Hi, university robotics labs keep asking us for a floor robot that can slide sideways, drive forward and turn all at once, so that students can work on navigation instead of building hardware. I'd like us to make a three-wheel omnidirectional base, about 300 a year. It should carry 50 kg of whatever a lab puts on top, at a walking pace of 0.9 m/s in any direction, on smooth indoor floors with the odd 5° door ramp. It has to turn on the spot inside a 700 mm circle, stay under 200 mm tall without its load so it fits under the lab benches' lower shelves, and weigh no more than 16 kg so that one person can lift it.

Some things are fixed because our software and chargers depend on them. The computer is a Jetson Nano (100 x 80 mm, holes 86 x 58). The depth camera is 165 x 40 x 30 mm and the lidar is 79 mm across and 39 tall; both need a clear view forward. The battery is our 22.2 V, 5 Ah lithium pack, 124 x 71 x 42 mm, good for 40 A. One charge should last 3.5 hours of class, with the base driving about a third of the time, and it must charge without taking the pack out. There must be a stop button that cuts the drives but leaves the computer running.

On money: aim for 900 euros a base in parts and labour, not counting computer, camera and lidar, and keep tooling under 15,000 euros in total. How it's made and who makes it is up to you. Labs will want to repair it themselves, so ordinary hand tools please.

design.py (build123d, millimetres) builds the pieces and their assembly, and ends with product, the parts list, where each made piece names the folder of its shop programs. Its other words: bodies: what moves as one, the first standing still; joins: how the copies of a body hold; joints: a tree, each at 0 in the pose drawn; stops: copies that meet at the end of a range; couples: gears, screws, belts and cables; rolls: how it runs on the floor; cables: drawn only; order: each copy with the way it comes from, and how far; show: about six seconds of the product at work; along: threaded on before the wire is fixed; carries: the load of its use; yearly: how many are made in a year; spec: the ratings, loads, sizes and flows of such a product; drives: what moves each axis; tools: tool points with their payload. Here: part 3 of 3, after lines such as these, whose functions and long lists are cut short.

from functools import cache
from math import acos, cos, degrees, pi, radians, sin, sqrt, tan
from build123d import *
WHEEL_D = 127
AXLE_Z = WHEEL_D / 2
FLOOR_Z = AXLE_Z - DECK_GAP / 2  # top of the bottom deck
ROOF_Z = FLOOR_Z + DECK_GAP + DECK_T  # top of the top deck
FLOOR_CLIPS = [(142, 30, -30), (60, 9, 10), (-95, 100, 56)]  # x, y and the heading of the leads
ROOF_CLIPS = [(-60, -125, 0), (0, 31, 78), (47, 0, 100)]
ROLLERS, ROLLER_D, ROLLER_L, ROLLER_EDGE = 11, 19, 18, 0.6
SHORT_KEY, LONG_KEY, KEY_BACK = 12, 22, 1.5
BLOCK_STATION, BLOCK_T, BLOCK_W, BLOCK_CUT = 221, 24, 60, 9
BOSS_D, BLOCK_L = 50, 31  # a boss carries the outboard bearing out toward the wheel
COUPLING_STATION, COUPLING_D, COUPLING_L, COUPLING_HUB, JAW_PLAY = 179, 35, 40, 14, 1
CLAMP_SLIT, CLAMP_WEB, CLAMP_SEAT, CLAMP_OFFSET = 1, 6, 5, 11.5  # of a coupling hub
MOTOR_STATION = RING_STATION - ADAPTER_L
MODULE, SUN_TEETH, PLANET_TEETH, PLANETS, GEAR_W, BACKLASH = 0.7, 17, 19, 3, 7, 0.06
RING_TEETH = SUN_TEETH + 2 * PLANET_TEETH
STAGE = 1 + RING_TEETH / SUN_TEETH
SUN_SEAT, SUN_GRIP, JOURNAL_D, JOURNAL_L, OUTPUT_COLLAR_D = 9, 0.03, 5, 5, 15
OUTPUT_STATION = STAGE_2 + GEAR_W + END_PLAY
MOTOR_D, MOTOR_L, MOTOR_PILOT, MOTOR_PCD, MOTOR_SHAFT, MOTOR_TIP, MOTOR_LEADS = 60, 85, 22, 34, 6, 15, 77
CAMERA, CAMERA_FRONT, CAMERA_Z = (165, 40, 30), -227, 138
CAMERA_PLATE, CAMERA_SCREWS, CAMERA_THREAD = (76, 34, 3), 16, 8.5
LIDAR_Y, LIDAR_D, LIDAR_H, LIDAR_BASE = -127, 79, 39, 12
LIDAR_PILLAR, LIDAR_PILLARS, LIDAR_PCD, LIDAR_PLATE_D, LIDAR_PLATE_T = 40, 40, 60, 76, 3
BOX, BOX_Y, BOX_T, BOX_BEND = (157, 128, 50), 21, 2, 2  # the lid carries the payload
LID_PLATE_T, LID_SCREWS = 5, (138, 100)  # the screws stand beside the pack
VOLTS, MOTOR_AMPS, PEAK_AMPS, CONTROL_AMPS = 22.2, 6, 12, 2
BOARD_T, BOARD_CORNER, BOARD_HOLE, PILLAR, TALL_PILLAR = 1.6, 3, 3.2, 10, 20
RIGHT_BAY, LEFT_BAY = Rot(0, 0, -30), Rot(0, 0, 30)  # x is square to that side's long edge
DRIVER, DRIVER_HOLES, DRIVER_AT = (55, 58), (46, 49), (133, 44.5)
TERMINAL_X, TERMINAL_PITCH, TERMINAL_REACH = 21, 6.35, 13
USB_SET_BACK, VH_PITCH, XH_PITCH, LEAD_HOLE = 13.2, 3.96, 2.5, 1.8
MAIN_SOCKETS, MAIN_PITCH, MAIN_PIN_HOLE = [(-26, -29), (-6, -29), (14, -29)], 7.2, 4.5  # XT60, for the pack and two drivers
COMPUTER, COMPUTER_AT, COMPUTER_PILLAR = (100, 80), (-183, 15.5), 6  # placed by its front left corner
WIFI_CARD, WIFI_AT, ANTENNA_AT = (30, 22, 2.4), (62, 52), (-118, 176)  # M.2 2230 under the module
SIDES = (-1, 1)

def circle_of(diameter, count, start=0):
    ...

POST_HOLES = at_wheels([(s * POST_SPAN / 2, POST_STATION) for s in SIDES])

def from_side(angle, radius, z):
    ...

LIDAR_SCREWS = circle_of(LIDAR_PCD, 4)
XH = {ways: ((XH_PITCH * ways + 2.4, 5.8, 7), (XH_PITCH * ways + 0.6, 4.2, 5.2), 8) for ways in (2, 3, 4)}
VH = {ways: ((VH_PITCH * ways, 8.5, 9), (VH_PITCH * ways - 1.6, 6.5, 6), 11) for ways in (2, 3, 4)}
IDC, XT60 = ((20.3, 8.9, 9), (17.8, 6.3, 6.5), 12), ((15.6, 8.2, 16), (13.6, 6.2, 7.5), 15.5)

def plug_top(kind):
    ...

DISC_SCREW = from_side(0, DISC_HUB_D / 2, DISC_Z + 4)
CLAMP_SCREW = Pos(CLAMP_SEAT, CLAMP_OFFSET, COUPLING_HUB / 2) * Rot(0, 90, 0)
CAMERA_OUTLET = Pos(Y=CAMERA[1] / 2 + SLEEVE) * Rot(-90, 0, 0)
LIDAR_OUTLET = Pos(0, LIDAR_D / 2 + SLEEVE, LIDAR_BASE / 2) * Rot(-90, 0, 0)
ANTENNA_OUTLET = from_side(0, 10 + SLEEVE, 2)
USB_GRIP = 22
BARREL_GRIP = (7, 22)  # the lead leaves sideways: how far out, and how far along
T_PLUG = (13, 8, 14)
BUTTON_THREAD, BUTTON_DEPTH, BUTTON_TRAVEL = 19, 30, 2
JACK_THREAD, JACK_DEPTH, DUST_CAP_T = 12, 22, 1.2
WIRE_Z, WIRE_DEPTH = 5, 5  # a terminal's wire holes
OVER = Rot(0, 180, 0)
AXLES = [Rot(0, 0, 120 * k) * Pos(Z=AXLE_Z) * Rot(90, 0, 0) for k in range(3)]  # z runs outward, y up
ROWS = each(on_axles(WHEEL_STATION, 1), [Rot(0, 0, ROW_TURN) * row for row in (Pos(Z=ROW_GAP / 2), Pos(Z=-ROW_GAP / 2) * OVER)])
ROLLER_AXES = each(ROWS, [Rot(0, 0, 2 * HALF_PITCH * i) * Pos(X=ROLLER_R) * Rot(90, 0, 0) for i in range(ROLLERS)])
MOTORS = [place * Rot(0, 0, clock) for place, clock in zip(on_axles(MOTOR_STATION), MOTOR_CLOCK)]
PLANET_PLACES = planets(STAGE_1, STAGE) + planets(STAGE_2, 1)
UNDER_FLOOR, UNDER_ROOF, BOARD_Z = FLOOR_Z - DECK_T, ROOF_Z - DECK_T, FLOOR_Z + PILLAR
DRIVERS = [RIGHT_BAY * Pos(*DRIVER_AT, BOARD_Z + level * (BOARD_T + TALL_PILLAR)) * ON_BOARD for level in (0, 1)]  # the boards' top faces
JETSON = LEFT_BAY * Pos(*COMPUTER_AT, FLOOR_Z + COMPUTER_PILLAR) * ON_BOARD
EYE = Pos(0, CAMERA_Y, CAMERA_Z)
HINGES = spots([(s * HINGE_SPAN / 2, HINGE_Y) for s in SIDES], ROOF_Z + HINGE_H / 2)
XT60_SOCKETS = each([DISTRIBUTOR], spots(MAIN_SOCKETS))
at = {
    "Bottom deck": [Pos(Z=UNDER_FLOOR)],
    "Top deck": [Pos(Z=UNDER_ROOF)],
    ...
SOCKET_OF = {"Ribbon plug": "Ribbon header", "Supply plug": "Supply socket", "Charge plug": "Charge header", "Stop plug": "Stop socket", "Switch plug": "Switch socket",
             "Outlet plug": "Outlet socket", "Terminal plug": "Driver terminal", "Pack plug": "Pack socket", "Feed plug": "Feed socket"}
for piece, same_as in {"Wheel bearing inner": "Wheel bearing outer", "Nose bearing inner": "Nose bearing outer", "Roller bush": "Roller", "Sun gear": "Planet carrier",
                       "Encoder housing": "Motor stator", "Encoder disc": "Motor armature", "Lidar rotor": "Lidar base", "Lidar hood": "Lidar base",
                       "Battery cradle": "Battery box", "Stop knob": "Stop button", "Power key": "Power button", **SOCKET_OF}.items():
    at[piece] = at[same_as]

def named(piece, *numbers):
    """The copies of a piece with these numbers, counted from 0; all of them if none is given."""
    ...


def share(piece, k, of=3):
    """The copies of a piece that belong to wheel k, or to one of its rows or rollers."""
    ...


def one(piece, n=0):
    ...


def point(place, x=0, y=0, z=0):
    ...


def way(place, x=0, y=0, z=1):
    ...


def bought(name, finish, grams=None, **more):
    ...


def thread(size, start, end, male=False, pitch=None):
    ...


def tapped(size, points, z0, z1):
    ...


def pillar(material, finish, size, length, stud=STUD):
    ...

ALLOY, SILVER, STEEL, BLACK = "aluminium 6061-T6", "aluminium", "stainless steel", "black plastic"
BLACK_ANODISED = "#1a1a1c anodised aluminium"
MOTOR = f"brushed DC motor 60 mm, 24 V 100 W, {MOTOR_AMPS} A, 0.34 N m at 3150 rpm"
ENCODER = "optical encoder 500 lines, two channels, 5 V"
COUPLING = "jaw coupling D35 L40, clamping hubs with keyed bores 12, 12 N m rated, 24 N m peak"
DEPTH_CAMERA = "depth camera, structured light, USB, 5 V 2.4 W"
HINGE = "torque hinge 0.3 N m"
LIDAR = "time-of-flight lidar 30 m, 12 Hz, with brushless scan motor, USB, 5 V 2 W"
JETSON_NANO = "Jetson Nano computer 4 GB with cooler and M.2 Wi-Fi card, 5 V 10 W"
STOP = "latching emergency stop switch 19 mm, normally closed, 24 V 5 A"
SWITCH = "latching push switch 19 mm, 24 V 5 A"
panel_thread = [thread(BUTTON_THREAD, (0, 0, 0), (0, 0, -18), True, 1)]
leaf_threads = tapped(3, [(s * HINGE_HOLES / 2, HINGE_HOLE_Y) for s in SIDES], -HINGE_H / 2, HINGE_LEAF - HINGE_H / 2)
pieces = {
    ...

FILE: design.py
    # Screws in the drives, in the wheels' hubs and under the floor have a thread-locking patch, tie screws and coupling screws are class 12.9, the washers
    # are captive on their screws, and the bearings are greased and sealed (2RS); the names leave that out
    **{name: bought(size, STEEL) for name, size in {
        "Post washer": "ISO7089 M5", "Spring washer": "spring washer DIN 127 M5", "Post screw": "ISO4762 M5x16", "Floor screw": "ISO7380 M5x16",
        "Plate screw": "ISO7380 M4x12", "Block screw": "ISO7380 M5x16", "Retainer screw": "ISO4762 M3x8", "Wheel screw": "ISO4762 M4x30",
        "Foot dowel": "ISO2338 4x12", "Row pin": "ISO2338 3x20", "Face screw": "ISO4762 M4x14", "Motor screw": "ISO10642 M4x14", "Encoder screw": "ISO4762 M3x20",
        "Camera screw": "ISO4762 M3x10", "Leaf screw": "ISO10642 M3x6", "Lidar screw": "ISO4762 M3x8", "Pillar screw": "ISO4762 M3x10", "Box screw": "ISO4762 M3x6",
        "Lid screw": "ISO4762 M3x6", "Board screw": "ISO4762 M3x8", "Computer screw": "ISO4762 M2.5x5", "Pinion pin": "ISO2338 2x10",
        "Short key": f"parallel key DIN 6885 A 4x4x{SHORT_KEY}", "Long key": f"parallel key DIN 6885 A 4x4x{LONG_KEY}",
        "Wheel bearing outer": "BEARING 6201", "Wheel bearing inner": "BEARING 6201", "Nose bearing outer": "BEARING 6901",
        "Nose bearing inner": "BEARING 6901"}.items()},
    **{name: bought(size, "blackened steel") for name, size in {
        "Cap screw": "ISO4762 M3x10", "Cap nut": "ISO10511 M3", "Tie screw": "ISO4762 M3x40", "Hinge screw": "ISO4762 M3x8", "Hinge washer": "spring washer DIN 127 M3",
        "Hub set screw": "ISO4026 M5x6", "Coupling screw": "ISO4762 M4x14", "Disc set screw": "ISO4026 M3x3"}.items()},
    "Roller pin": bought("hardened dowel pin DIN 6325 3x26", "steel", material="bearing steel 100Cr6"),
    "Planet pin": bought("hardened dowel pin DIN 6325 5x12", "steel", material="bearing steel 100Cr6"),
    "Gear bush": bought("sintered bronze bush 5x7x7, oil-soaked", "bronze", material="sintered bronze"),
    "Shaft circlip": bought("circlip DIN 471 12x1", "blackened steel", material="spring steel", flexible=True),
    "Bore circlip": bought("circlip DIN 472 24x1.2", "blackened steel", material="spring steel", flexible=True),
    "Coupling hub": bought(COUPLING, SILVER, 40, material="aluminium",
                           threads=[thread(4, point(CLAMP_SCREW, z=-CLAMP_SEAT - CLAMP_SLIT / 2), point(CLAMP_SCREW, z=-COUPLING_D / 2))]),
    "Coupling spider": bought(COUPLING, "red plastic", 5, material="TPU"),
    "Motor stator": bought(MOTOR, "black paint", 560, material="steel",
                           threads=tapped(4, circle_of(MOTOR_PCD, 4, 45), 0, -8) + tapped(3, circle_of(MOTOR_PCD, 2, 90), -MOTOR_L, 6 - MOTOR_L)),
    "Motor armature": bought(MOTOR, "copper", 340, material="steel"),
    "Encoder housing": bought(ENCODER, BLACK, 18, material="PC"),
    "Encoder disc": bought(ENCODER, SILVER, 3, material="aluminium", threads=[thread(3, point(DISC_SCREW), point(DISC_SCREW, z=-3))]),
    "Camera": bought(DEPTH_CAMERA, "#2c2d31 plastic", 290, material="ABS",
                     threads=tapped(3, [(s * CAMERA_SCREWS / 2, 0) for s in SIDES], -CAMERA[2] / 2, CAMERA_THREAD - CAMERA[2] / 2)),
    "Camera lens": bought(DEPTH_CAMERA, "#15161a glossy plastic", 1, material="glass"),
    "Hinge base": bought(HINGE, "black paint", 14, material="zinc"),
    "Hinge leaf": bought(HINGE, "black paint", 12, material="zinc", threads=leaf_threads),
    "Lidar base": bought(LIDAR, "black paint", 115, material="aluminium", threads=tapped(3, LIDAR_SCREWS, 0, 7)),
    "Lidar hood": bought(LIDAR, "#08080a glossy plastic", 25, material="PC"),
    "Lidar rotor": bought(LIDAR, "dark grey plastic", 60, material="PC"),
    "Lidar pillar": pillar("brass", "brass", 3, LIDAR_PILLAR, LIDAR_PLATE_T),
    "Board pillar": pillar("PA6", "white plastic", 3, PILLAR),
    "Tall pillar": pillar("PA6", "white plastic", 3, TALL_PILLAR, 6),
    "Computer pillar": pillar("brass", "nickel", 2.5, COMPUTER_PILLAR),
    "Battery": bought("lithium battery pack 6S2P 22.2 V 5 Ah, 40 A, charged at 2 A, with protection board and thermistor", "blue plastic", 660),
    "Battery plug": bought("T plug 60 A", "red plastic", 4, material="PA6"),
    "Stop button": bought(STOP, STEEL, 25, threads=panel_thread),
    "Stop knob": bought(STOP, "red plastic", 8),
    "Power button": bought(SWITCH, STEEL, 18, threads=panel_thread),
    "Power key": bought(SWITCH, STEEL, 3),
    "Button nut": bought("panel nut M19x1", "nickel", material="brass", threads=[thread(BUTTON_THREAD, (0, 0, 0), (0, 0, 3), pitch=1)]),
    "Charging socket": bought("barrel socket 5.5 x 2.1, M12 panel thread, 30 V 5 A", "nickel", 8, threads=[thread(JACK_THREAD, (0, 0, 0), (0, 0, -11), True, 1)]),
    "Socket nut": bought("panel nut M12x1", BLACK, material="PA6", threads=[thread(JACK_THREAD, (0, 0, 0), (0, 0, 3), pitch=1)]),
    "Dust cap": bought("dust cap for a 12 mm barrel socket", "black rubber", 1, material="rubber"),
    "Grommet": bought("open grommet for a 22 mm hole in 4 mm plate", "black rubber", 2, material="rubber"),
    "Edge strip": bought("edge grommet strip for 4 mm plate, 70 long, self-adhesive", "black rubber", 1, material="rubber"),
    "Cable clip": bought("self-adhesive cable clip 20 x 7.5", BLACK, 0.6, material="PA6"),
    "Driver terminal": bought("pluggable terminal header 6-way, pitch 6.35, 24 A", "#f47a2e plastic", 5, material="PA6"),
    "Terminal plug": bought("pluggable screw terminal 6-way, pitch 6.35, 24 A", "#f47a2e plastic", 10, material="PA6"),
    **{name: bought(f"XT60 {kind}, 30 A, 60 A peak", "yellow plastic", 3.5, material="PA6") for name, kind in {
        "Pack socket": "board connector, male", "Pack plug": "lead connector, female", "Feed socket": "board connector, female",
        "Feed plug": "lead connector, male"}.items()},
    "Bridge chip": bought("half bridge IFX007T in TO-263, 40 V, 10 milliohm", BLACK, 1.5),
    "Driver heat sink": bought("self-adhesive finned heat sink 46 x 16 x 11", BLACK_ANODISED, material="aluminium"),
    "Bluetooth module": bought("Bluetooth serial module, 5 V 40 mA", "#1c4fa0 plastic", 3),
    "Antenna": bought("self-adhesive Wi-Fi stub antenna, 2.4 and 5 GHz, with coaxial lead", BLACK, 8, material="ABS"),
    "Display": bought("OLED display module 0.96 inch, 3.3 V", "#14213d plastic", 4),
    "Ribbon header": bought("IDC box header 2 x 5", BLACK, 1.5, material="PBT-GF30"),
    "Ribbon plug": bought("IDC plug 2 x 5", BLACK, 1.5, material="PBT-GF30"),
    **{name: bought(f"JST {series} {kind} {ways}-way, {amps} A", "white plastic", ways / 4, material="PA6")
       for names, series, ways, amps in ((("Encoder socket", "Encoder plug"), "XH", 4, 3), (("Switch socket", "Switch plug"), "XH", 3, 3),
                                         (("Stop socket", "Stop plug"), "XH", 2, 3), (("Supply socket", "Supply plug"), "VH", 4, 10),
                                         (("Charge header", "Charge plug"), "VH", 3, 10), (("Outlet socket", "Outlet plug"), "VH", 2, 10))
       for name, kind in zip(names, ("header", "plug"))},
    "USB socket": bought("stacked USB A socket", "nickel", 4),
    "Computer board": bought(JETSON_NANO, "#16181a plastic", 70, material="FR4"),
    "Computer heat sink": bought(JETSON_NANO, "black paint", 50, material="aluminium"),
    "Computer USB": bought(JETSON_NANO, "nickel", 4),
    "Computer video": bought(JETSON_NANO, "nickel", 6),
    "Computer network": bought(JETSON_NANO, "nickel", 5),
    "Computer film socket": bought(JETSON_NANO, "#d9d2bd plastic", 0.5),
    "Computer Wi-Fi card": bought(JETSON_NANO, "nickel", 3),
    "Link plug": bought("USB A plug, white", "white plastic", 5, material="PVC"),
    "USB plug": bought("USB A plug, black", BLACK, 5, material="PVC"),
    "Barrel plug": bought("angled barrel plug 5.5 x 2.1, 5 A", BLACK, 5, material="PVC"),
}

WHEELS = ("front", "right", "left")
UP, DOWN = [0, 0, 1], [0, 0, -1]
bodies, joints, couples, joins, order, drive_steps = {"frame": ["Bottom deck-1"]}, [], [], [], [], []


def hinge(name, on, copies, place, z=0, **more):
    bodies[name] = copies
    joints.append({"name": name, "type": "hinge", "on": on, "moves": name, "at": point(place, z=z), "axis": way(place), **more})


def join(first, second, how):
    """Joins two lists of copies pair by pair; a single copy is joined to all of the others."""
    joins.extend([a, b, how] for a, b in zip(first, second * len(first) if len(second) == 1 else second))


def put(copies, direction=None, travel=20):
    return {"put": copies, **({"from": direction, "travel": travel} if direction else {})}


def group(name, *steps):
    order.append({"group": name, "steps": list(steps)})


for k, side in enumerate(WHEELS):
    mine = lambda *names: [copy for name in names for copy in share(name, k)]
    wheel, carrier, armature = f"{side} wheel", f"{side} carrier", f"{side} armature"
    out, inward, keyed = way(AXLES[k]), way(AXLES[k], z=-1), way(at["Wheel shaft"][k], 1, 0, 0)
    stages = [(share("Planet", n, 6), share("Planet pin", n, 6)) for n in (k, k + 3)]
    clips, keys = named("Shaft circlip", k, k + 3), named("Short key", k, k + 3)
    journal_bush, dowels = one("Gear bush", len(PLANET_PLACES) + k), mine("Foot dowel")

    hinge(wheel, "frame", mine("Wheel shaft", "Wheel bearing inner", "Bearing spacer", "Long key", "Coupling hub", "Coupling spider", "Coupling screw", "Wheel hub",
                               "Hub set screw", "Wheel spacer", "Row pin", "Wheel plate", "Wheel screw", "Roller pin", "Roller cap", "Roller seat", "Cap screw", "Cap nut",
                               "Output shaft", "Nose bearing inner") + clips + keys + stages[1][1] + [journal_bush], AXLES[k], BLOCK_STATION + BLOCK_L / 2)
    hinge(carrier, wheel, mine("Planet carrier", "Sun gear") + stages[0][1], AXLES[k], OUTPUT_STATION + JOURNAL_L / 2)
    hinge(armature, "frame", mine("Motor armature", "Motor pinion", "Pinion pin", "Encoder disc", "Disc set screw"), AXLES[k], MOTOR_STATION - 5)
    for stage, (on, (gears, pins)) in enumerate(zip((carrier, wheel), stages)):
        for i, gear in enumerate(gears):
            name, n = f"{side} planet {stage + 1}{'abc'[i]}", PLANETS * (k + 3 * stage) + i
            hinge(name, on, [gear, one("Gear bush", n)], PLANET_PLACES[n], GEAR_W / 2)
            joins.append([one("Gear bush", n), gear, "press"])
            group(name, put([gear]), put([one("Gear bush", n)], out, 8))
            couples.append({"follows": name, "drive": wheel, "ratio": -RING_TEETH / PLANET_TEETH * STAGE ** (1 - stage), "between": [gear, one("Ring gear", k)],
                            "planet": True})
    couples.append({"follows": carrier, "drive": wheel, "ratio": STAGE - 1, "between": [one("Sun gear", k), stages[1][0][0]], "planet": True})
    couples.append({"follows": armature, "drive": wheel, "ratio": STAGE ** 2, "between": [one("Motor pinion", k), stages[0][0][0]], "planet": True})

    join(stages[0][1], mine("Planet carrier"), "press")
    join(stages[1][1] + [journal_bush], mine("Output shaft"), "press")
    join(dowels[:2], mine("Motor plate"), "press")
    join(dowels[2:], mine("Bearing block"), "press")
    for first, second in (("Sun gear", "Planet carrier"), ("Pinion pin", "Motor pinion"), ("Nose bearing inner", "Output shaft"), ("Wheel bearing inner", "Wheel shaft"),
                          ("Row pin", "Wheel spacer"), ("Cap nut", "Roller seat")):
        join(mine(first), mine(second), "press")
    join(mine("Coupling hub"), mine("Output shaft", "Wheel shaft"), "clamp")
    join(clips + mine("Bore circlip"), mine("Output shaft", "Wheel shaft", "Gearhead nose"), "snap")

    for n in range(2 * ROLLERS * k, 2 * ROLLERS * (k + 1)):
        roller, axis = [one("Roller", n), one("Roller bush", n)], ROLLER_AXES[n]
        hinge(f"roller {n + 1}", wheel, roller, axis)
        joins.append([*roller, "overmould"])
        # Each bore is filled with silicone-PTFE grease, which rubber and nylon bear, before its pin goes in; the surplus greases the bush's ends
        # The rubber is cured round the bush, not pushed over it
        group(f"roller {n + 1}", put(roller[1:]), put(roller[:1], way(axis), 20), put([one("Roller pin", n)], way(axis), 25))
    for row in (2 * k, 2 * k + 1):
        # The seats take their nuts and are laid in a nest; all else comes from above
        face, back = way(ROWS[row]), way(ROWS[row], z=-1)
        group(f"row {row + 1}", put(share("Roller seat", row, 6)), put(share("Cap nut", row, 6), back, 5), put([one("Wheel plate", row)], face, 8),
              *[put([f"@roller {n + 1}"], face, 22) for n in range(ROLLERS * row, ROLLERS * (row + 1))],
              put(share("Roller cap", row, 6), face, 12), put(share("Cap screw", row, 6), face, 10))
    group(f"{side} spacer", put(mine("Wheel spacer")), put(mine("Row pin"), out, 20))
    group(wheel, put(mine("Wheel hub")), put([f"@row {2 * k + 2}"], out, 20), put([f"@{side} spacer"], out, 15), put([f"@row {2 * k + 1}"], out, 25),
          put(mine("Wheel screw"), out, 32))

    nose_bearings = list(zip(mine("Nose bearing outer"), mine("Nose bearing inner")))
    group(f"{side} motor", put(mine("Motor stator", "Motor armature")), put(mine("Motor pinion"), out, 15), put(mine("Pinion pin"), way(at["Pinion pin"][k]), 12),
          put(mine("Motor adapter"), out, 20), put(mine("Motor screw"), out, 16),
          put(mine("Encoder disc"), inward, 12), put(mine("Disc set screw"), way(at["Disc set screw"][k]), 6), put(mine("Encoder housing"), inward, 14),
          put(mine("Encoder screw"), inward, 22))
    group(carrier, put(mine("Planet carrier")), put(mine("Sun gear"), out, 8), put(stages[0][1], inward, 8))
    group(f"{side} output", put(mine("Output shaft")), put([journal_bush], inward, 8), put(stages[1][1], inward, 8))
    group(f"{side} motor plate", put(mine("Motor plate")), put(dowels[:2], DOWN, 10))
    # Each stage is packed with 4 g of lithium EP grease as it goes in; the sealed bearings of nose and motor keep that inside
    group(f"{side} gearmotor", put(mine("Gearhead nose")), put(list(nose_bearings[1]), inward, 20), put(list(nose_bearings[0]), inward, 15),
          put(mine("Bore circlip"), inward, 8), put([f"@{side} output"], inward, 38), put(clips[:1], out, 20), put(mine("Ring gear"), inward, 16),
          *[put([f"@{side} planet 2{letter}"], inward, 25) for letter in "abc"], put([f"@{carrier}"], inward, 30),
          *[put([f"@{side} planet 1{letter}"], inward, 12) for letter in "abc"], put(mine("Thrust plate"), inward, 5),
          put([f"@{side} motor"], inward, 12), put(mine("Tie screw"), out, 42), put([f"@{side} motor plate"], out, 25), put(mine("Face screw"), out, 16),
          put(keys[:1], keyed, 6), put(mine("Coupling hub", "Coupling spider"), out, 16), put(mine("Coupling screw")[:1], keyed, 22),
          put([one("Encoder plug", k)], way(at["Encoder plug"][k]), 15))
    # The bearings are pressed on by their inner rings, and the finished shaft slides into its block
    wheel_bearings = list(zip(mine("Wheel bearing outer"), mine("Wheel bearing inner")))
    group(f"{side} shaft", put(mine("Wheel shaft")), put(list(wheel_bearings[1]), inward, 48), put(mine("Bearing spacer"), inward, 38),
          put(list(wheel_bearings[0]), inward, 30), put(clips[1:], inward, 20), put([keys[1]] + mine("Long key"), keyed, 6))
    group(f"{side} block", put(mine("Bearing block")), put(dowels[2:], DOWN, 10))
    # Gearmotor and block are each set on their dowels and screwed fast before the next piece is taken
    drive_steps += [put([f"@{side} gearmotor"], UP, 80), put(mine("Plate screw"), DOWN), put([f"@{side} block"], UP, 80), put(mine("Block screw"), DOWN),
                    put([f"@{side} shaft"], out, 50), put(mine("Bearing retainer"), out, 32), put(mine("Retainer screw"), out, 10),
                    put(mine("Coupling screw")[1:], keyed, 22)]

hinge("lidar scan", "frame", ["Lidar rotor-1"], at["Lidar base"][0], LIDAR_BASE + 5)
hinge("camera tilt", "frame", [copy for name in ("Camera", "Camera lens", "Camera plate", "Camera screw", "Hinge leaf", "Leaf screw") for copy in named(name)],
      HINGES[0] * Rot(0, 90, 0), range=[-20, 55], holds_by=["Hinge base-1", "Hinge leaf-1"])  # it ends just short of the deck and of the hinge screws
stops = []
for name, key, body in (("stop", "Stop knob", "Stop button"), ("power", "Power key", "Power button")):
    bodies[name] = [one(key)]
    joints.append({"name": name, "type": "slide", "on": "frame", "moves": name, "at": point(at[body][0]), "axis": UP, "range": [-BUTTON_TRAVEL, 0],
                   "holds_by": [one(key), one(body)]})
    stops.append({"joint": name, "at": -BUTTON_TRAVEL, "between": [one(key), one(body)]})

ON_BOARDS = {**{one("Driver board", n): [one("Driver terminal", n), one("Ribbon header", n), *share("Bridge chip", n, 2)] for n in (0, 1)},
             "Control board-1": [*named("Ribbon header", 2, 3), *named("Encoder socket"), "USB socket-1", "Supply socket-2", "Outlet socket-1", "Display-1",
                                 "Bluetooth module-1"],
             "Power board-1": ["Pack socket-1", *named("Feed socket"), "Supply socket-1", "Charge header-1", "Stop socket-1", "Switch socket-1"]}
for (board, parts), sink in zip(ON_BOARDS.items(), [*named("Driver heat sink"), None, None]):
    join(parts, [board], "solder")
    group(board.lower().replace("-", " "), put([board]), put(parts, UP), *([put([sink], UP)] if sink else []))
for n in (0, 1):
    join(share("Bridge chip", n, 2), [one("Driver heat sink", n)], "glue")  # thermal tape
join(["Battery pad-1", "Battery cradle-1", "Antenna-1"], ["Battery box-1", "Top deck-1", "Bottom deck-1"], "glue")  # self-adhesive
join(["Edge strip-1", *named("Cable clip")], ["Top deck-1", *["Bottom deck-1"] * len(FLOOR_CLIPS), *["Top deck-1"] * len(ROOF_CLIPS)], "glue")
for first, second in SOCKET_OF.items():
    join(named(first), named(second), "press")
join(named("Encoder plug"), named("Encoder housing") + named("Encoder socket", 0, 3, 1), "press")
join(named("Link plug") + named("USB plug"), ["Computer USB-1", "USB socket-1", "Computer USB-2", "Computer USB-2"], "press")
join(named("Barrel plug") + named("Battery plug"), ["Computer board-1", "Battery-1"], "press")


def plug_in(piece, *numbers):
    return [put([one(piece, n)], way(at[piece][n]), 15) for n in numbers or range(len(at[piece]))]


def plug_from_side(piece, n, clear, side):
    """Between the decks: in from an open side, and then so far along the plug's own axis."""
    return {"put": [one(piece, n)], "path": [way(at[piece][n], z=clear), side]}


group("camera", put(["Camera plate-1"]), *[put([one("Hinge base", i), one("Hinge leaf", i)], DOWN) for i in (0, 1)], put(named("Leaf screw"), UP),
      put(named("Camera") + named("Camera lens"), UP), put(named("Camera screw"), DOWN))
group("lidar", put(["Lidar plate-1"]), put(named("Lidar pillar"), DOWN), put(["Lidar base-1", "Lidar rotor-1", "Lidar hood-1"], UP), put(named("Lidar screw"), DOWN, 45))
group("battery box", put(["Battery box-1"]), put(["Lid plate-1"], UP), put(named("Lid screw"), DOWN, 55), put(["Battery pad-1"], DOWN, 55))
# Each post is screwed on while it is held. The camera's lead goes through the grommet before the lidar covers it
group("top deck", put(["Top deck-1"]), put(["Grommet-1"], UP, 10), put(["Edge strip-1"], [0, 1, 0], 6), put(named("Cable clip")[len(FLOOR_CLIPS):], DOWN),
      *[put([one(name, n)], DOWN if name == "Post" else UP) for n in range(len(POST_HOLES)) for name in ("Post", "Post washer", "Spring washer", "Post screw")],
      put(["@camera"], UP), put(named("Hinge washer"), UP), put(named("Hinge screw"), UP), put(["@lidar"], UP), put(named("Pillar screw"), DOWN),
      put(["Stop button-1", "Stop knob-1"], UP, 35), put(["Power button-1", "Power key-1"], UP, 35), put(named("Button nut"), DOWN, 30),
      put(["Dust cap-1"], UP), put(["Charging socket-1"], UP, 35), put(["Socket nut-1"], DOWN))
order += [
    put(["Bottom deck-1"]), put(named("Board pillar") + named("Computer pillar") + named("Cable clip")[:len(FLOOR_CLIPS)] + named("Antenna"), UP),
    put([copy for name in at if pieces[name].get("bought") == JETSON_NANO for copy in named(name)], UP), put(named("Computer screw"), UP),
    put(["@driver board 1"], UP), put(named("Tall pillar"), UP), *plug_in("Ribbon plug", 0), put(["@driver board 2"], UP),
    put(["@control board 1"], UP), put(["@power board 1"], UP), put(named("Board screw"), UP), *drive_steps,
    *plug_in("Ribbon plug", 1, 2, 3), *plug_in("Encoder plug", 3, 4, 5), *plug_in("Supply plug"), *plug_in("Outlet plug"), *plug_in("Link plug"),
    *plug_in("Barrel plug"), *plug_in("Pack plug"), *plug_in("Feed plug"), put(named("Terminal plug"), way(RIGHT_BAY, 1, 0, 0), 10),
    # The top deck's five leads are plugged through the open sides once it is on, and are pulled again before it comes off
    put(["@top deck"], UP, 90), put(named("Floor screw"), DOWN),
    *[plug_from_side("USB plug", n, 35, way(LEFT_BAY, -100, 0, 0)) for n in (1, 0)],
    *[plug_from_side(piece, 0, 15, [0, 50, 0]) for piece in ("Charge plug", "Stop plug", "Switch plug")],
    put(["Battery cradle-1"], UP), put(["Battery-1"], UP), *plug_in("Battery plug"), put(["@battery box"], UP, 55), put(named("Box screw"), UP),
    *[put([f"@{side} wheel"], way(AXLES[k]), 30) for k, side in enumerate(WHEELS)],
    *[put([one("Hub set screw", n)], way(place), 10) for n, place in enumerate(at["Hub set screw"])],
]


def lead(diameter, finish, *spots, start_on="frame"):
    """A cable along straight runs; each corner is rounded as widely as its runs allow."""
    spots = [Vector(*spot) for spot in spots]
    runs = [b - a for a, b in zip(spots, spots[1:])]
    ways = [run.normalized() for run in runs]
    turns = [0, *[tan(radians(a.get_angle(b)) / 2) for a, b in zip(ways, ways[1:])], 0]
    path = [(spots[0], ways[0])]
    for i in range(1, len(runs)):
        reach = turns[i] * min(WIDEST_BEND, *[runs[j].length / (turns[j] + turns[j + 1] + 1e-9) for j in (i - 1, i)])
        path += [(spots[i] - ways[i - 1] * reach, ways[i - 1]), (spots[i] + ways[i] * reach, ways[i])]
    path.append((spots[-1], ways[-1]))
    path = [here for here, after in zip(path, path[1:]) if (after[0] - here[0]).length > 0.5] + path[-1:]
    return {"d": diameter, "finish": finish,
            "through": [["frame" if i else start_on, [round(v, 2) for v in spot], [round(v, 4) for v in heading]] for i, (spot, heading) in enumerate(path)]}


def leaving(place, z, run, x=0, y=0):
    """A cable's end at a place, and its first corner."""
    return [point(place, x, y, z), point(place, x, y, z + run)]


def entering(*end, **offset):
    return leaving(*end, **offset)[::-1]


def clamped(place, run):
    """A wire's end in a terminal, the hole's mouth, and the first corner."""
    return [point(place, z=z) for z in (-WIRE_DEPTH, 0, run)]


def right(*spots):
    return [point(RIGHT_BAY, *spot) for spot in spots]


def left(*spots):
    return [point(LEFT_BAY, *spot) for spot in spots]


def pole(level, n):
    """Wire hole n of a driver: motor 1, supply, ground, motor 2."""
    return DRIVERS[level] * Pos(TERMINAL_X + TERMINAL_REACH, (n - 2.5) * TERMINAL_PITCH, WIRE_Z) * Rot(0, 90, 0)


def into_xt60(n, side, height):
    """The last corner, at this height, and the end of a wire in one of the power board's heavy plugs."""
    return entering(XT60_SOCKETS[n], plug_top(XT60), height - point(XT60_SOCKETS[n])[2] - plug_top(XT60), x=side * MAIN_PITCH / 2)


def arch(n, side):
    """From the floor up, and over into a driver's feed plug."""
    x, y, _ = point(XT60_SOCKETS[n], side * MAIN_PITCH / 2)
    return [(x, y - 22, ON_FLOOR), (x, y - 22, 72), *into_xt60(n, side, 72)]


def brush(k, side):
    return MOTORS[k] * Pos(MOTOR_D / 2 + 3, side * 3.5, -MOTOR_LEADS) * Rot(0, 90, 0)


def loop(level, n, out, along):
    """From a driver's pole outward, along the deck's edge, and to where it turns in again."""
    z = point(pole(level, n))[2]
    return [*clamped(pole(level, n), out), *right((DRIVER_AT[0] + TERMINAL_X + TERMINAL_REACH + out, along, z))]


def hank(z, drop):
    """Two turns of a sensor's spare lead, under the top deck on the left."""
    turn = [(-174, 92), (-144, 92), (-144, -2), (-174, -2)]
    return left((-174, 0, z), *[(x, y, z - drop * (i // 2) / 2) for i, (x, y) in enumerate(turn + turn[:2])])


WIDEST_BEND, PACK_WIRE, HEAVY, MOTOR_WIRE, ROUND, THIN, COAX = 30, 3.7, 3.5, 2.8, 3.5, 1.6, 1.2
ON_FLOOR, OVER_MOTOR = FLOOR_Z + 2, UNDER_ROOF - 5
RED, CRIMSON, DARK, WHITE = "#e8262c plastic", "#a3173b plastic", "#111113 rubber", "white plastic"

# Rails
#   Pack, 22.2 V (25.2 V full), 5 Ah, 40 A: T plug, 4 mm2 pair, XT60, power board, 30 A slow fuse, main relay. The power button holds that relay in.
#   Motor rail, 22.2 V, 18 A rated and 36 A with all three bridges at their limit: from the motor relay; XT60 and a 2.5 mm2 pair to each driver.
#   Control rail, 22.2 V, 2 A behind a 5 A fuse: four-way VH lead to the control board. It stays on when the stop button is pressed.
#   5.15 V 4 A, from the control board: VH to barrel lead of 1 mm2 to the computer, which feeds its fan, and camera and lidar by USB (0.5 A each).
#   5 V 1 A and 3.3 V, on the control board: encoders, buzzer, microcontroller, inertial sensor, display, Bluetooth. Each driver makes its own 3.3 V.
#   Charging, 25.2 V 2 A: deck socket, three-way VH, a blocking diode and a 3 A fuse on the power board, then the pack's own lead. The socket gives no current.
# Loads and inputs
#   Front motor: upper driver, bridge 1. Right motor: upper driver, bridge 2. Left motor: lower driver, bridge 2.
#   Each takes 6 A rated over a 1.5 mm2 pair. Its driver measures that in the motor's lead and limits it to 12 A either way, driving or braking.
#   Stop button: XH pair to the power board, in the motor relay's coil. The relay drops, cuts the pack off and lays the rail on a 1 ohm resistor,
#   which brakes the motors through the bridges' diodes with no supply; it does not hold them. The four-way lead tells the controller at once, and the relay
#   stays out until the controller arms it again. Above 27.6 V a chopper switches the same resistor in. Power button: XH pair in a three-way plug.
#   Front, left and right encoder: four-core XH leads to sockets 1, 2 and 4 of the control board.
#   Drivers: a ten-way ribbon each, for pulses, enable, current sense and the rail's state. Control board to computer: the white USB lead.
#   Camera and lidar: their own USB leads, through the hole under the lidar. Radio: the computer's Wi-Fi card and its antenna; Bluetooth on the control board.
cables = []
for s, colour in zip(SIDES, (DARK, RED)):
    cables += [
        # Pack to power board, through the centre hole
        lead(PACK_WIRE, colour, *leaving(at["Battery plug"][0], T_PLUG[2] - 6, 24 + 3 * s, -3 * s), (-8 + 2.5 * s, -9 - 2.5 * s, 128.5),
             (-8 + 2.5 * s, -9 - 2.5 * s, OVER_MOTOR), (4 + 2.5 * s, 50, OVER_MOTOR), (30 + 3 * s, 85, 80), *into_xt60(0, s, 76)),
        # Supply of the lower and the upper driver, under the right motor
        lead(HEAVY, colour, *loop(0, 2.5 - s / 2, 19.5 + 2 * s, 92 + 2 * s), *right((130, 92 + 2 * s, ON_FLOOR), (70 + 2 * s, 92 + 2 * s, ON_FLOOR)),
             (74 + 3.6 * s, 60, ON_FLOOR), *arch(1, s)),
        lead(HEAVY, colour, *loop(1, 2.5 - s / 2, 19.5 + 2 * s, 102 + 2 * s), *right((130, 102 + 2 * s, ON_FLOOR), (75 + 2 * s, 102 + 2 * s, ON_FLOOR)),
             *arch(2, s)),
        # Front, right and left motor
        lead(MOTOR_WIRE, CRIMSON if s < 0 else RED, *clamped(pole(1, 0.5 + s / 2), 18), *right((185, 30 + 3 * s, ON_FLOOR + 1), (95, 30 + 3 * s, ON_FLOOR + 1)),
             *entering(brush(0, s), 0, 20)),
        lead(MOTOR_WIRE, colour, *loop(1, 4.5 - s / 2, 11.5 + 1.7 * s, 84 + 1.7 * s), *right((98 - 2 * s, 84 + 1.7 * s, AXLE_Z - 3.5 * s)),
             *entering(brush(1, s), 0, 16)),
        lead(MOTOR_WIRE, colour, *loop(0, 4.5 - s / 2, 11.5 + 1.7 * s, 81 + 1.7 * s), *right((130, 81 + 1.7 * s, ON_FLOOR), (100, 81 + 1.7 * s, ON_FLOOR)),
             (10, 2 * s, ON_FLOOR), (-45, -45 + 3 * s, ON_FLOOR), *entering(brush(2, s), 0, 22 - 2 * s)),
        # Stop button, and power button with a loop of slack
        lead(THIN, colour, *leaving(at["Stop socket"][0], plug_top(XH[2]), 21 + s, s * XH_PITCH / 2), (-60, 179, 66 + s),
             *entering(at["Stop button"][0] * OVER, BUTTON_DEPTH, 11.5 - s, x=-2 * s)),
        lead(THIN, colour, *leaving(at["Switch socket"][0], plug_top(XH[3]), 21 + s, s * XH_PITCH), (74, 174, 66 + s), (74, 155, 66 + s),
             *entering(at["Power button"][0] * OVER, BUTTON_DEPTH, 11.5 - s, x=2 * s)),
    ]
# Power board to control board: stop, arm, control rail, ground
for n, colour in enumerate((WHITE, "yellow plastic", RED, DARK)):
    across, rise = (n - 1.5) * VH_PITCH, 12 + 2 * n
    cables.append(lead(THIN, colour, *leaving(at["Supply socket"][0], plug_top(VH[4]), rise, across), *entering(at["Supply socket"][1], plug_top(VH[4]), rise, x=across)))
xh, idc = at["Encoder plug"], at["Ribbon plug"]
cables += [
    # Front, right and left encoder
    lead(3, DARK, *leaving(xh[0], plug_top(XH[4]), 16), (-45, -16, OVER_MOTOR), *entering(xh[3], plug_top(XH[4]), OVER_MOTOR - 45)),
    lead(3, DARK, *leaving(xh[1], plug_top(XH[4]), 10), *entering(xh[4], plug_top(XH[4]), 18.6)),
    lead(3, DARK, *leaving(xh[2], plug_top(XH[4]), 10), *entering(xh[5], plug_top(XH[4]), 18.6)),
    # Drivers to control board, over the right motor; the ribbons are drawn round
    lead(4, "grey plastic", *leaving(idc[0] * Pos(Z=plug_top(IDC) - 2.5) * Rot(-90, 0, 0), IDC[1][1] / 2, 15), *right((94, 44.5, OVER_MOTOR)), (40, 85, OVER_MOTOR),
         *entering(idc[2], plug_top(IDC), 25)),
    lead(4, "grey plastic", *leaving(idc[1], plug_top(IDC), OVER_MOTOR - 71), (50, 95, OVER_MOTOR), *entering(idc[3], plug_top(IDC), 35)),
    # Link and supply of the computer, under the left motor
    lead(ROUND, WHITE, *leaving(at["Link plug"][0], USB_GRIP, 12), *left((-163, -18.5, ON_FLOOR), (-163, 70, ON_FLOOR), (-65, 118, ON_FLOOR)),
         (-75, 130, ON_FLOOR), (-62, 187, 39), *entering(at["Link plug"][1], USB_GRIP, 11)),
    lead(ROUND, DARK, *leaving(at["Barrel plug"][0] * from_side(0, 0, BARREL_GRIP[0]), BARREL_GRIP[1], 12), *left((-60, 0, ON_FLOOR), (-45, 75, ON_FLOOR)),
         (-64, 95, ON_FLOOR), (-66, 165, 64), (-22, 174, 64), *entering(at["Outlet socket"][0], plug_top(VH[2]), 15)),
    # Antenna
    lead(COAX, DARK, *leaving(at["Computer Wi-Fi card"][0] * from_side(0, 0, WIFI_CARD[2] / 2), WIFI_CARD[0] / 2, 8.5), point(JETSON, 85.5, 86, 1.2),
         (-124, 62, ON_FLOOR), (-84, 122, ON_FLOOR), *entering(at["Antenna"][0] * ANTENNA_OUTLET, 0, 28)),
    # Camera and lidar; a loop on the deck lets the camera tilt, and their spare length hangs under the deck
    lead(ROUND, DARK, *leaving(EYE * CAMERA_OUTLET, 0, 11), (48, LIDAR_Y - 45, 117), (48, LIDAR_Y - 3, 117), (16, LIDAR_Y - 3, 121), (-7, LIDAR_Y - 3, OVER_MOTOR),
         *left((-150, -60, OVER_MOTOR)), *hank(OVER_MOTOR, 4), *left((-135, 10, 84), (-121, -30, 66)),
         *entering(at["USB plug"][0], USB_GRIP, 20), start_on="camera tilt"),
    lead(ROUND, DARK, *leaving(at["Lidar base"][0] * LIDAR_OUTLET, 0, 14), (8, LIDAR_Y + 58, 122), (16, LIDAR_Y + 3, 121), (-7, LIDAR_Y + 3, OVER_MOTOR),
         *left((-143, -58, OVER_MOTOR)), *hank(OVER_MOTOR - 9, 4), *left((-128, 5, 80), (-114, -38, 66)),
         *entering(at["USB plug"][1], USB_GRIP, 28)),
    # Charging lead, over the right motor
    lead(ROUND, DARK, *leaving(at["Charge header"][0], plug_top(VH[3]), 40), (38, 84, 88), (40, 60, OVER_MOTOR + 2), (42, 28, OVER_MOTOR + 2), (52, -28, OVER_MOTOR + 2), (95, -55, 55),
         *entering(at["Charging socket"][0] * OVER, JACK_DEPTH, 8)),
]

RATED, PEAK, WHEEL_RPM, PAYLOAD = 5.46, 11, 175, 50  # 0.34 N m through 17.94 : 1 at 90 %, and twice that at the current limit


def drive(sideways, scans, seconds, tilt=0):
    """The base stands so far to the right: the front wheel rolls all the way, the rear wheels half of it, the other way round."""
    half = degrees(sideways / WHEEL_D)
    return {"move": {"roll": sideways, "right wheel": half, "left wheel": half, "lidar scan": 360 * scans, "camera tilt": tilt}, "seconds": seconds}


product = {
    "name": "Three-wheel omnidirectional robot base",
    "yearly": 300,
    "pieces": pieces,
    "bodies": bodies,
    "joins": joins,
    "joints": joints,
    "stops": stops,
    "couples": couples,
    "drives": [*[{"joint": f"{side} wheel", "by": [one("Motor stator", k), one("Motor armature", k)], "rated": RATED, "peak": PEAK, "speed": WHEEL_RPM * 6,
                  "brake": False} for k, side in enumerate(WHEELS)],
               {"joint": "lidar scan", "by": ["Lidar base-1", "Lidar rotor-1"], "rated": 0.005, "peak": 0.01, "speed": 12 * 360}],
    # The payload stands on the plate on the battery box's lid, or on the top deck by the posts of a third deck
    "tools": [{"on": "Lid plate-1", "at": [0, BOX_Y, ROOF_Z + BOX[2] + LID_PLATE_T], "payload_kg": PAYLOAD}],
    "carries": [{"on": [copy], "newtons": round(PAYLOAD * 9.81)} for copy in ("Lid plate-1", "Top deck-1")],
    "cables": cables,
    "order": order,
    "rolls": {"along": [1, 0, 0], "wheels": [["front wheel", *share("Roller", 0)]]},
    "show": [drive(400, 2, 1.5), drive(400, 3, 0.8, 20), drive(-400, 6, 2.5, 20), drive(0, 8, 1.5)],
    "spec": {"grams": 15000, "size": [592, 516, 190], "volts": VOLTS, "run_hours": 3.5,
             "loads": [{"joint": f"{side} wheel", "newton_metres": PEAK} for side in WHEELS]},
}
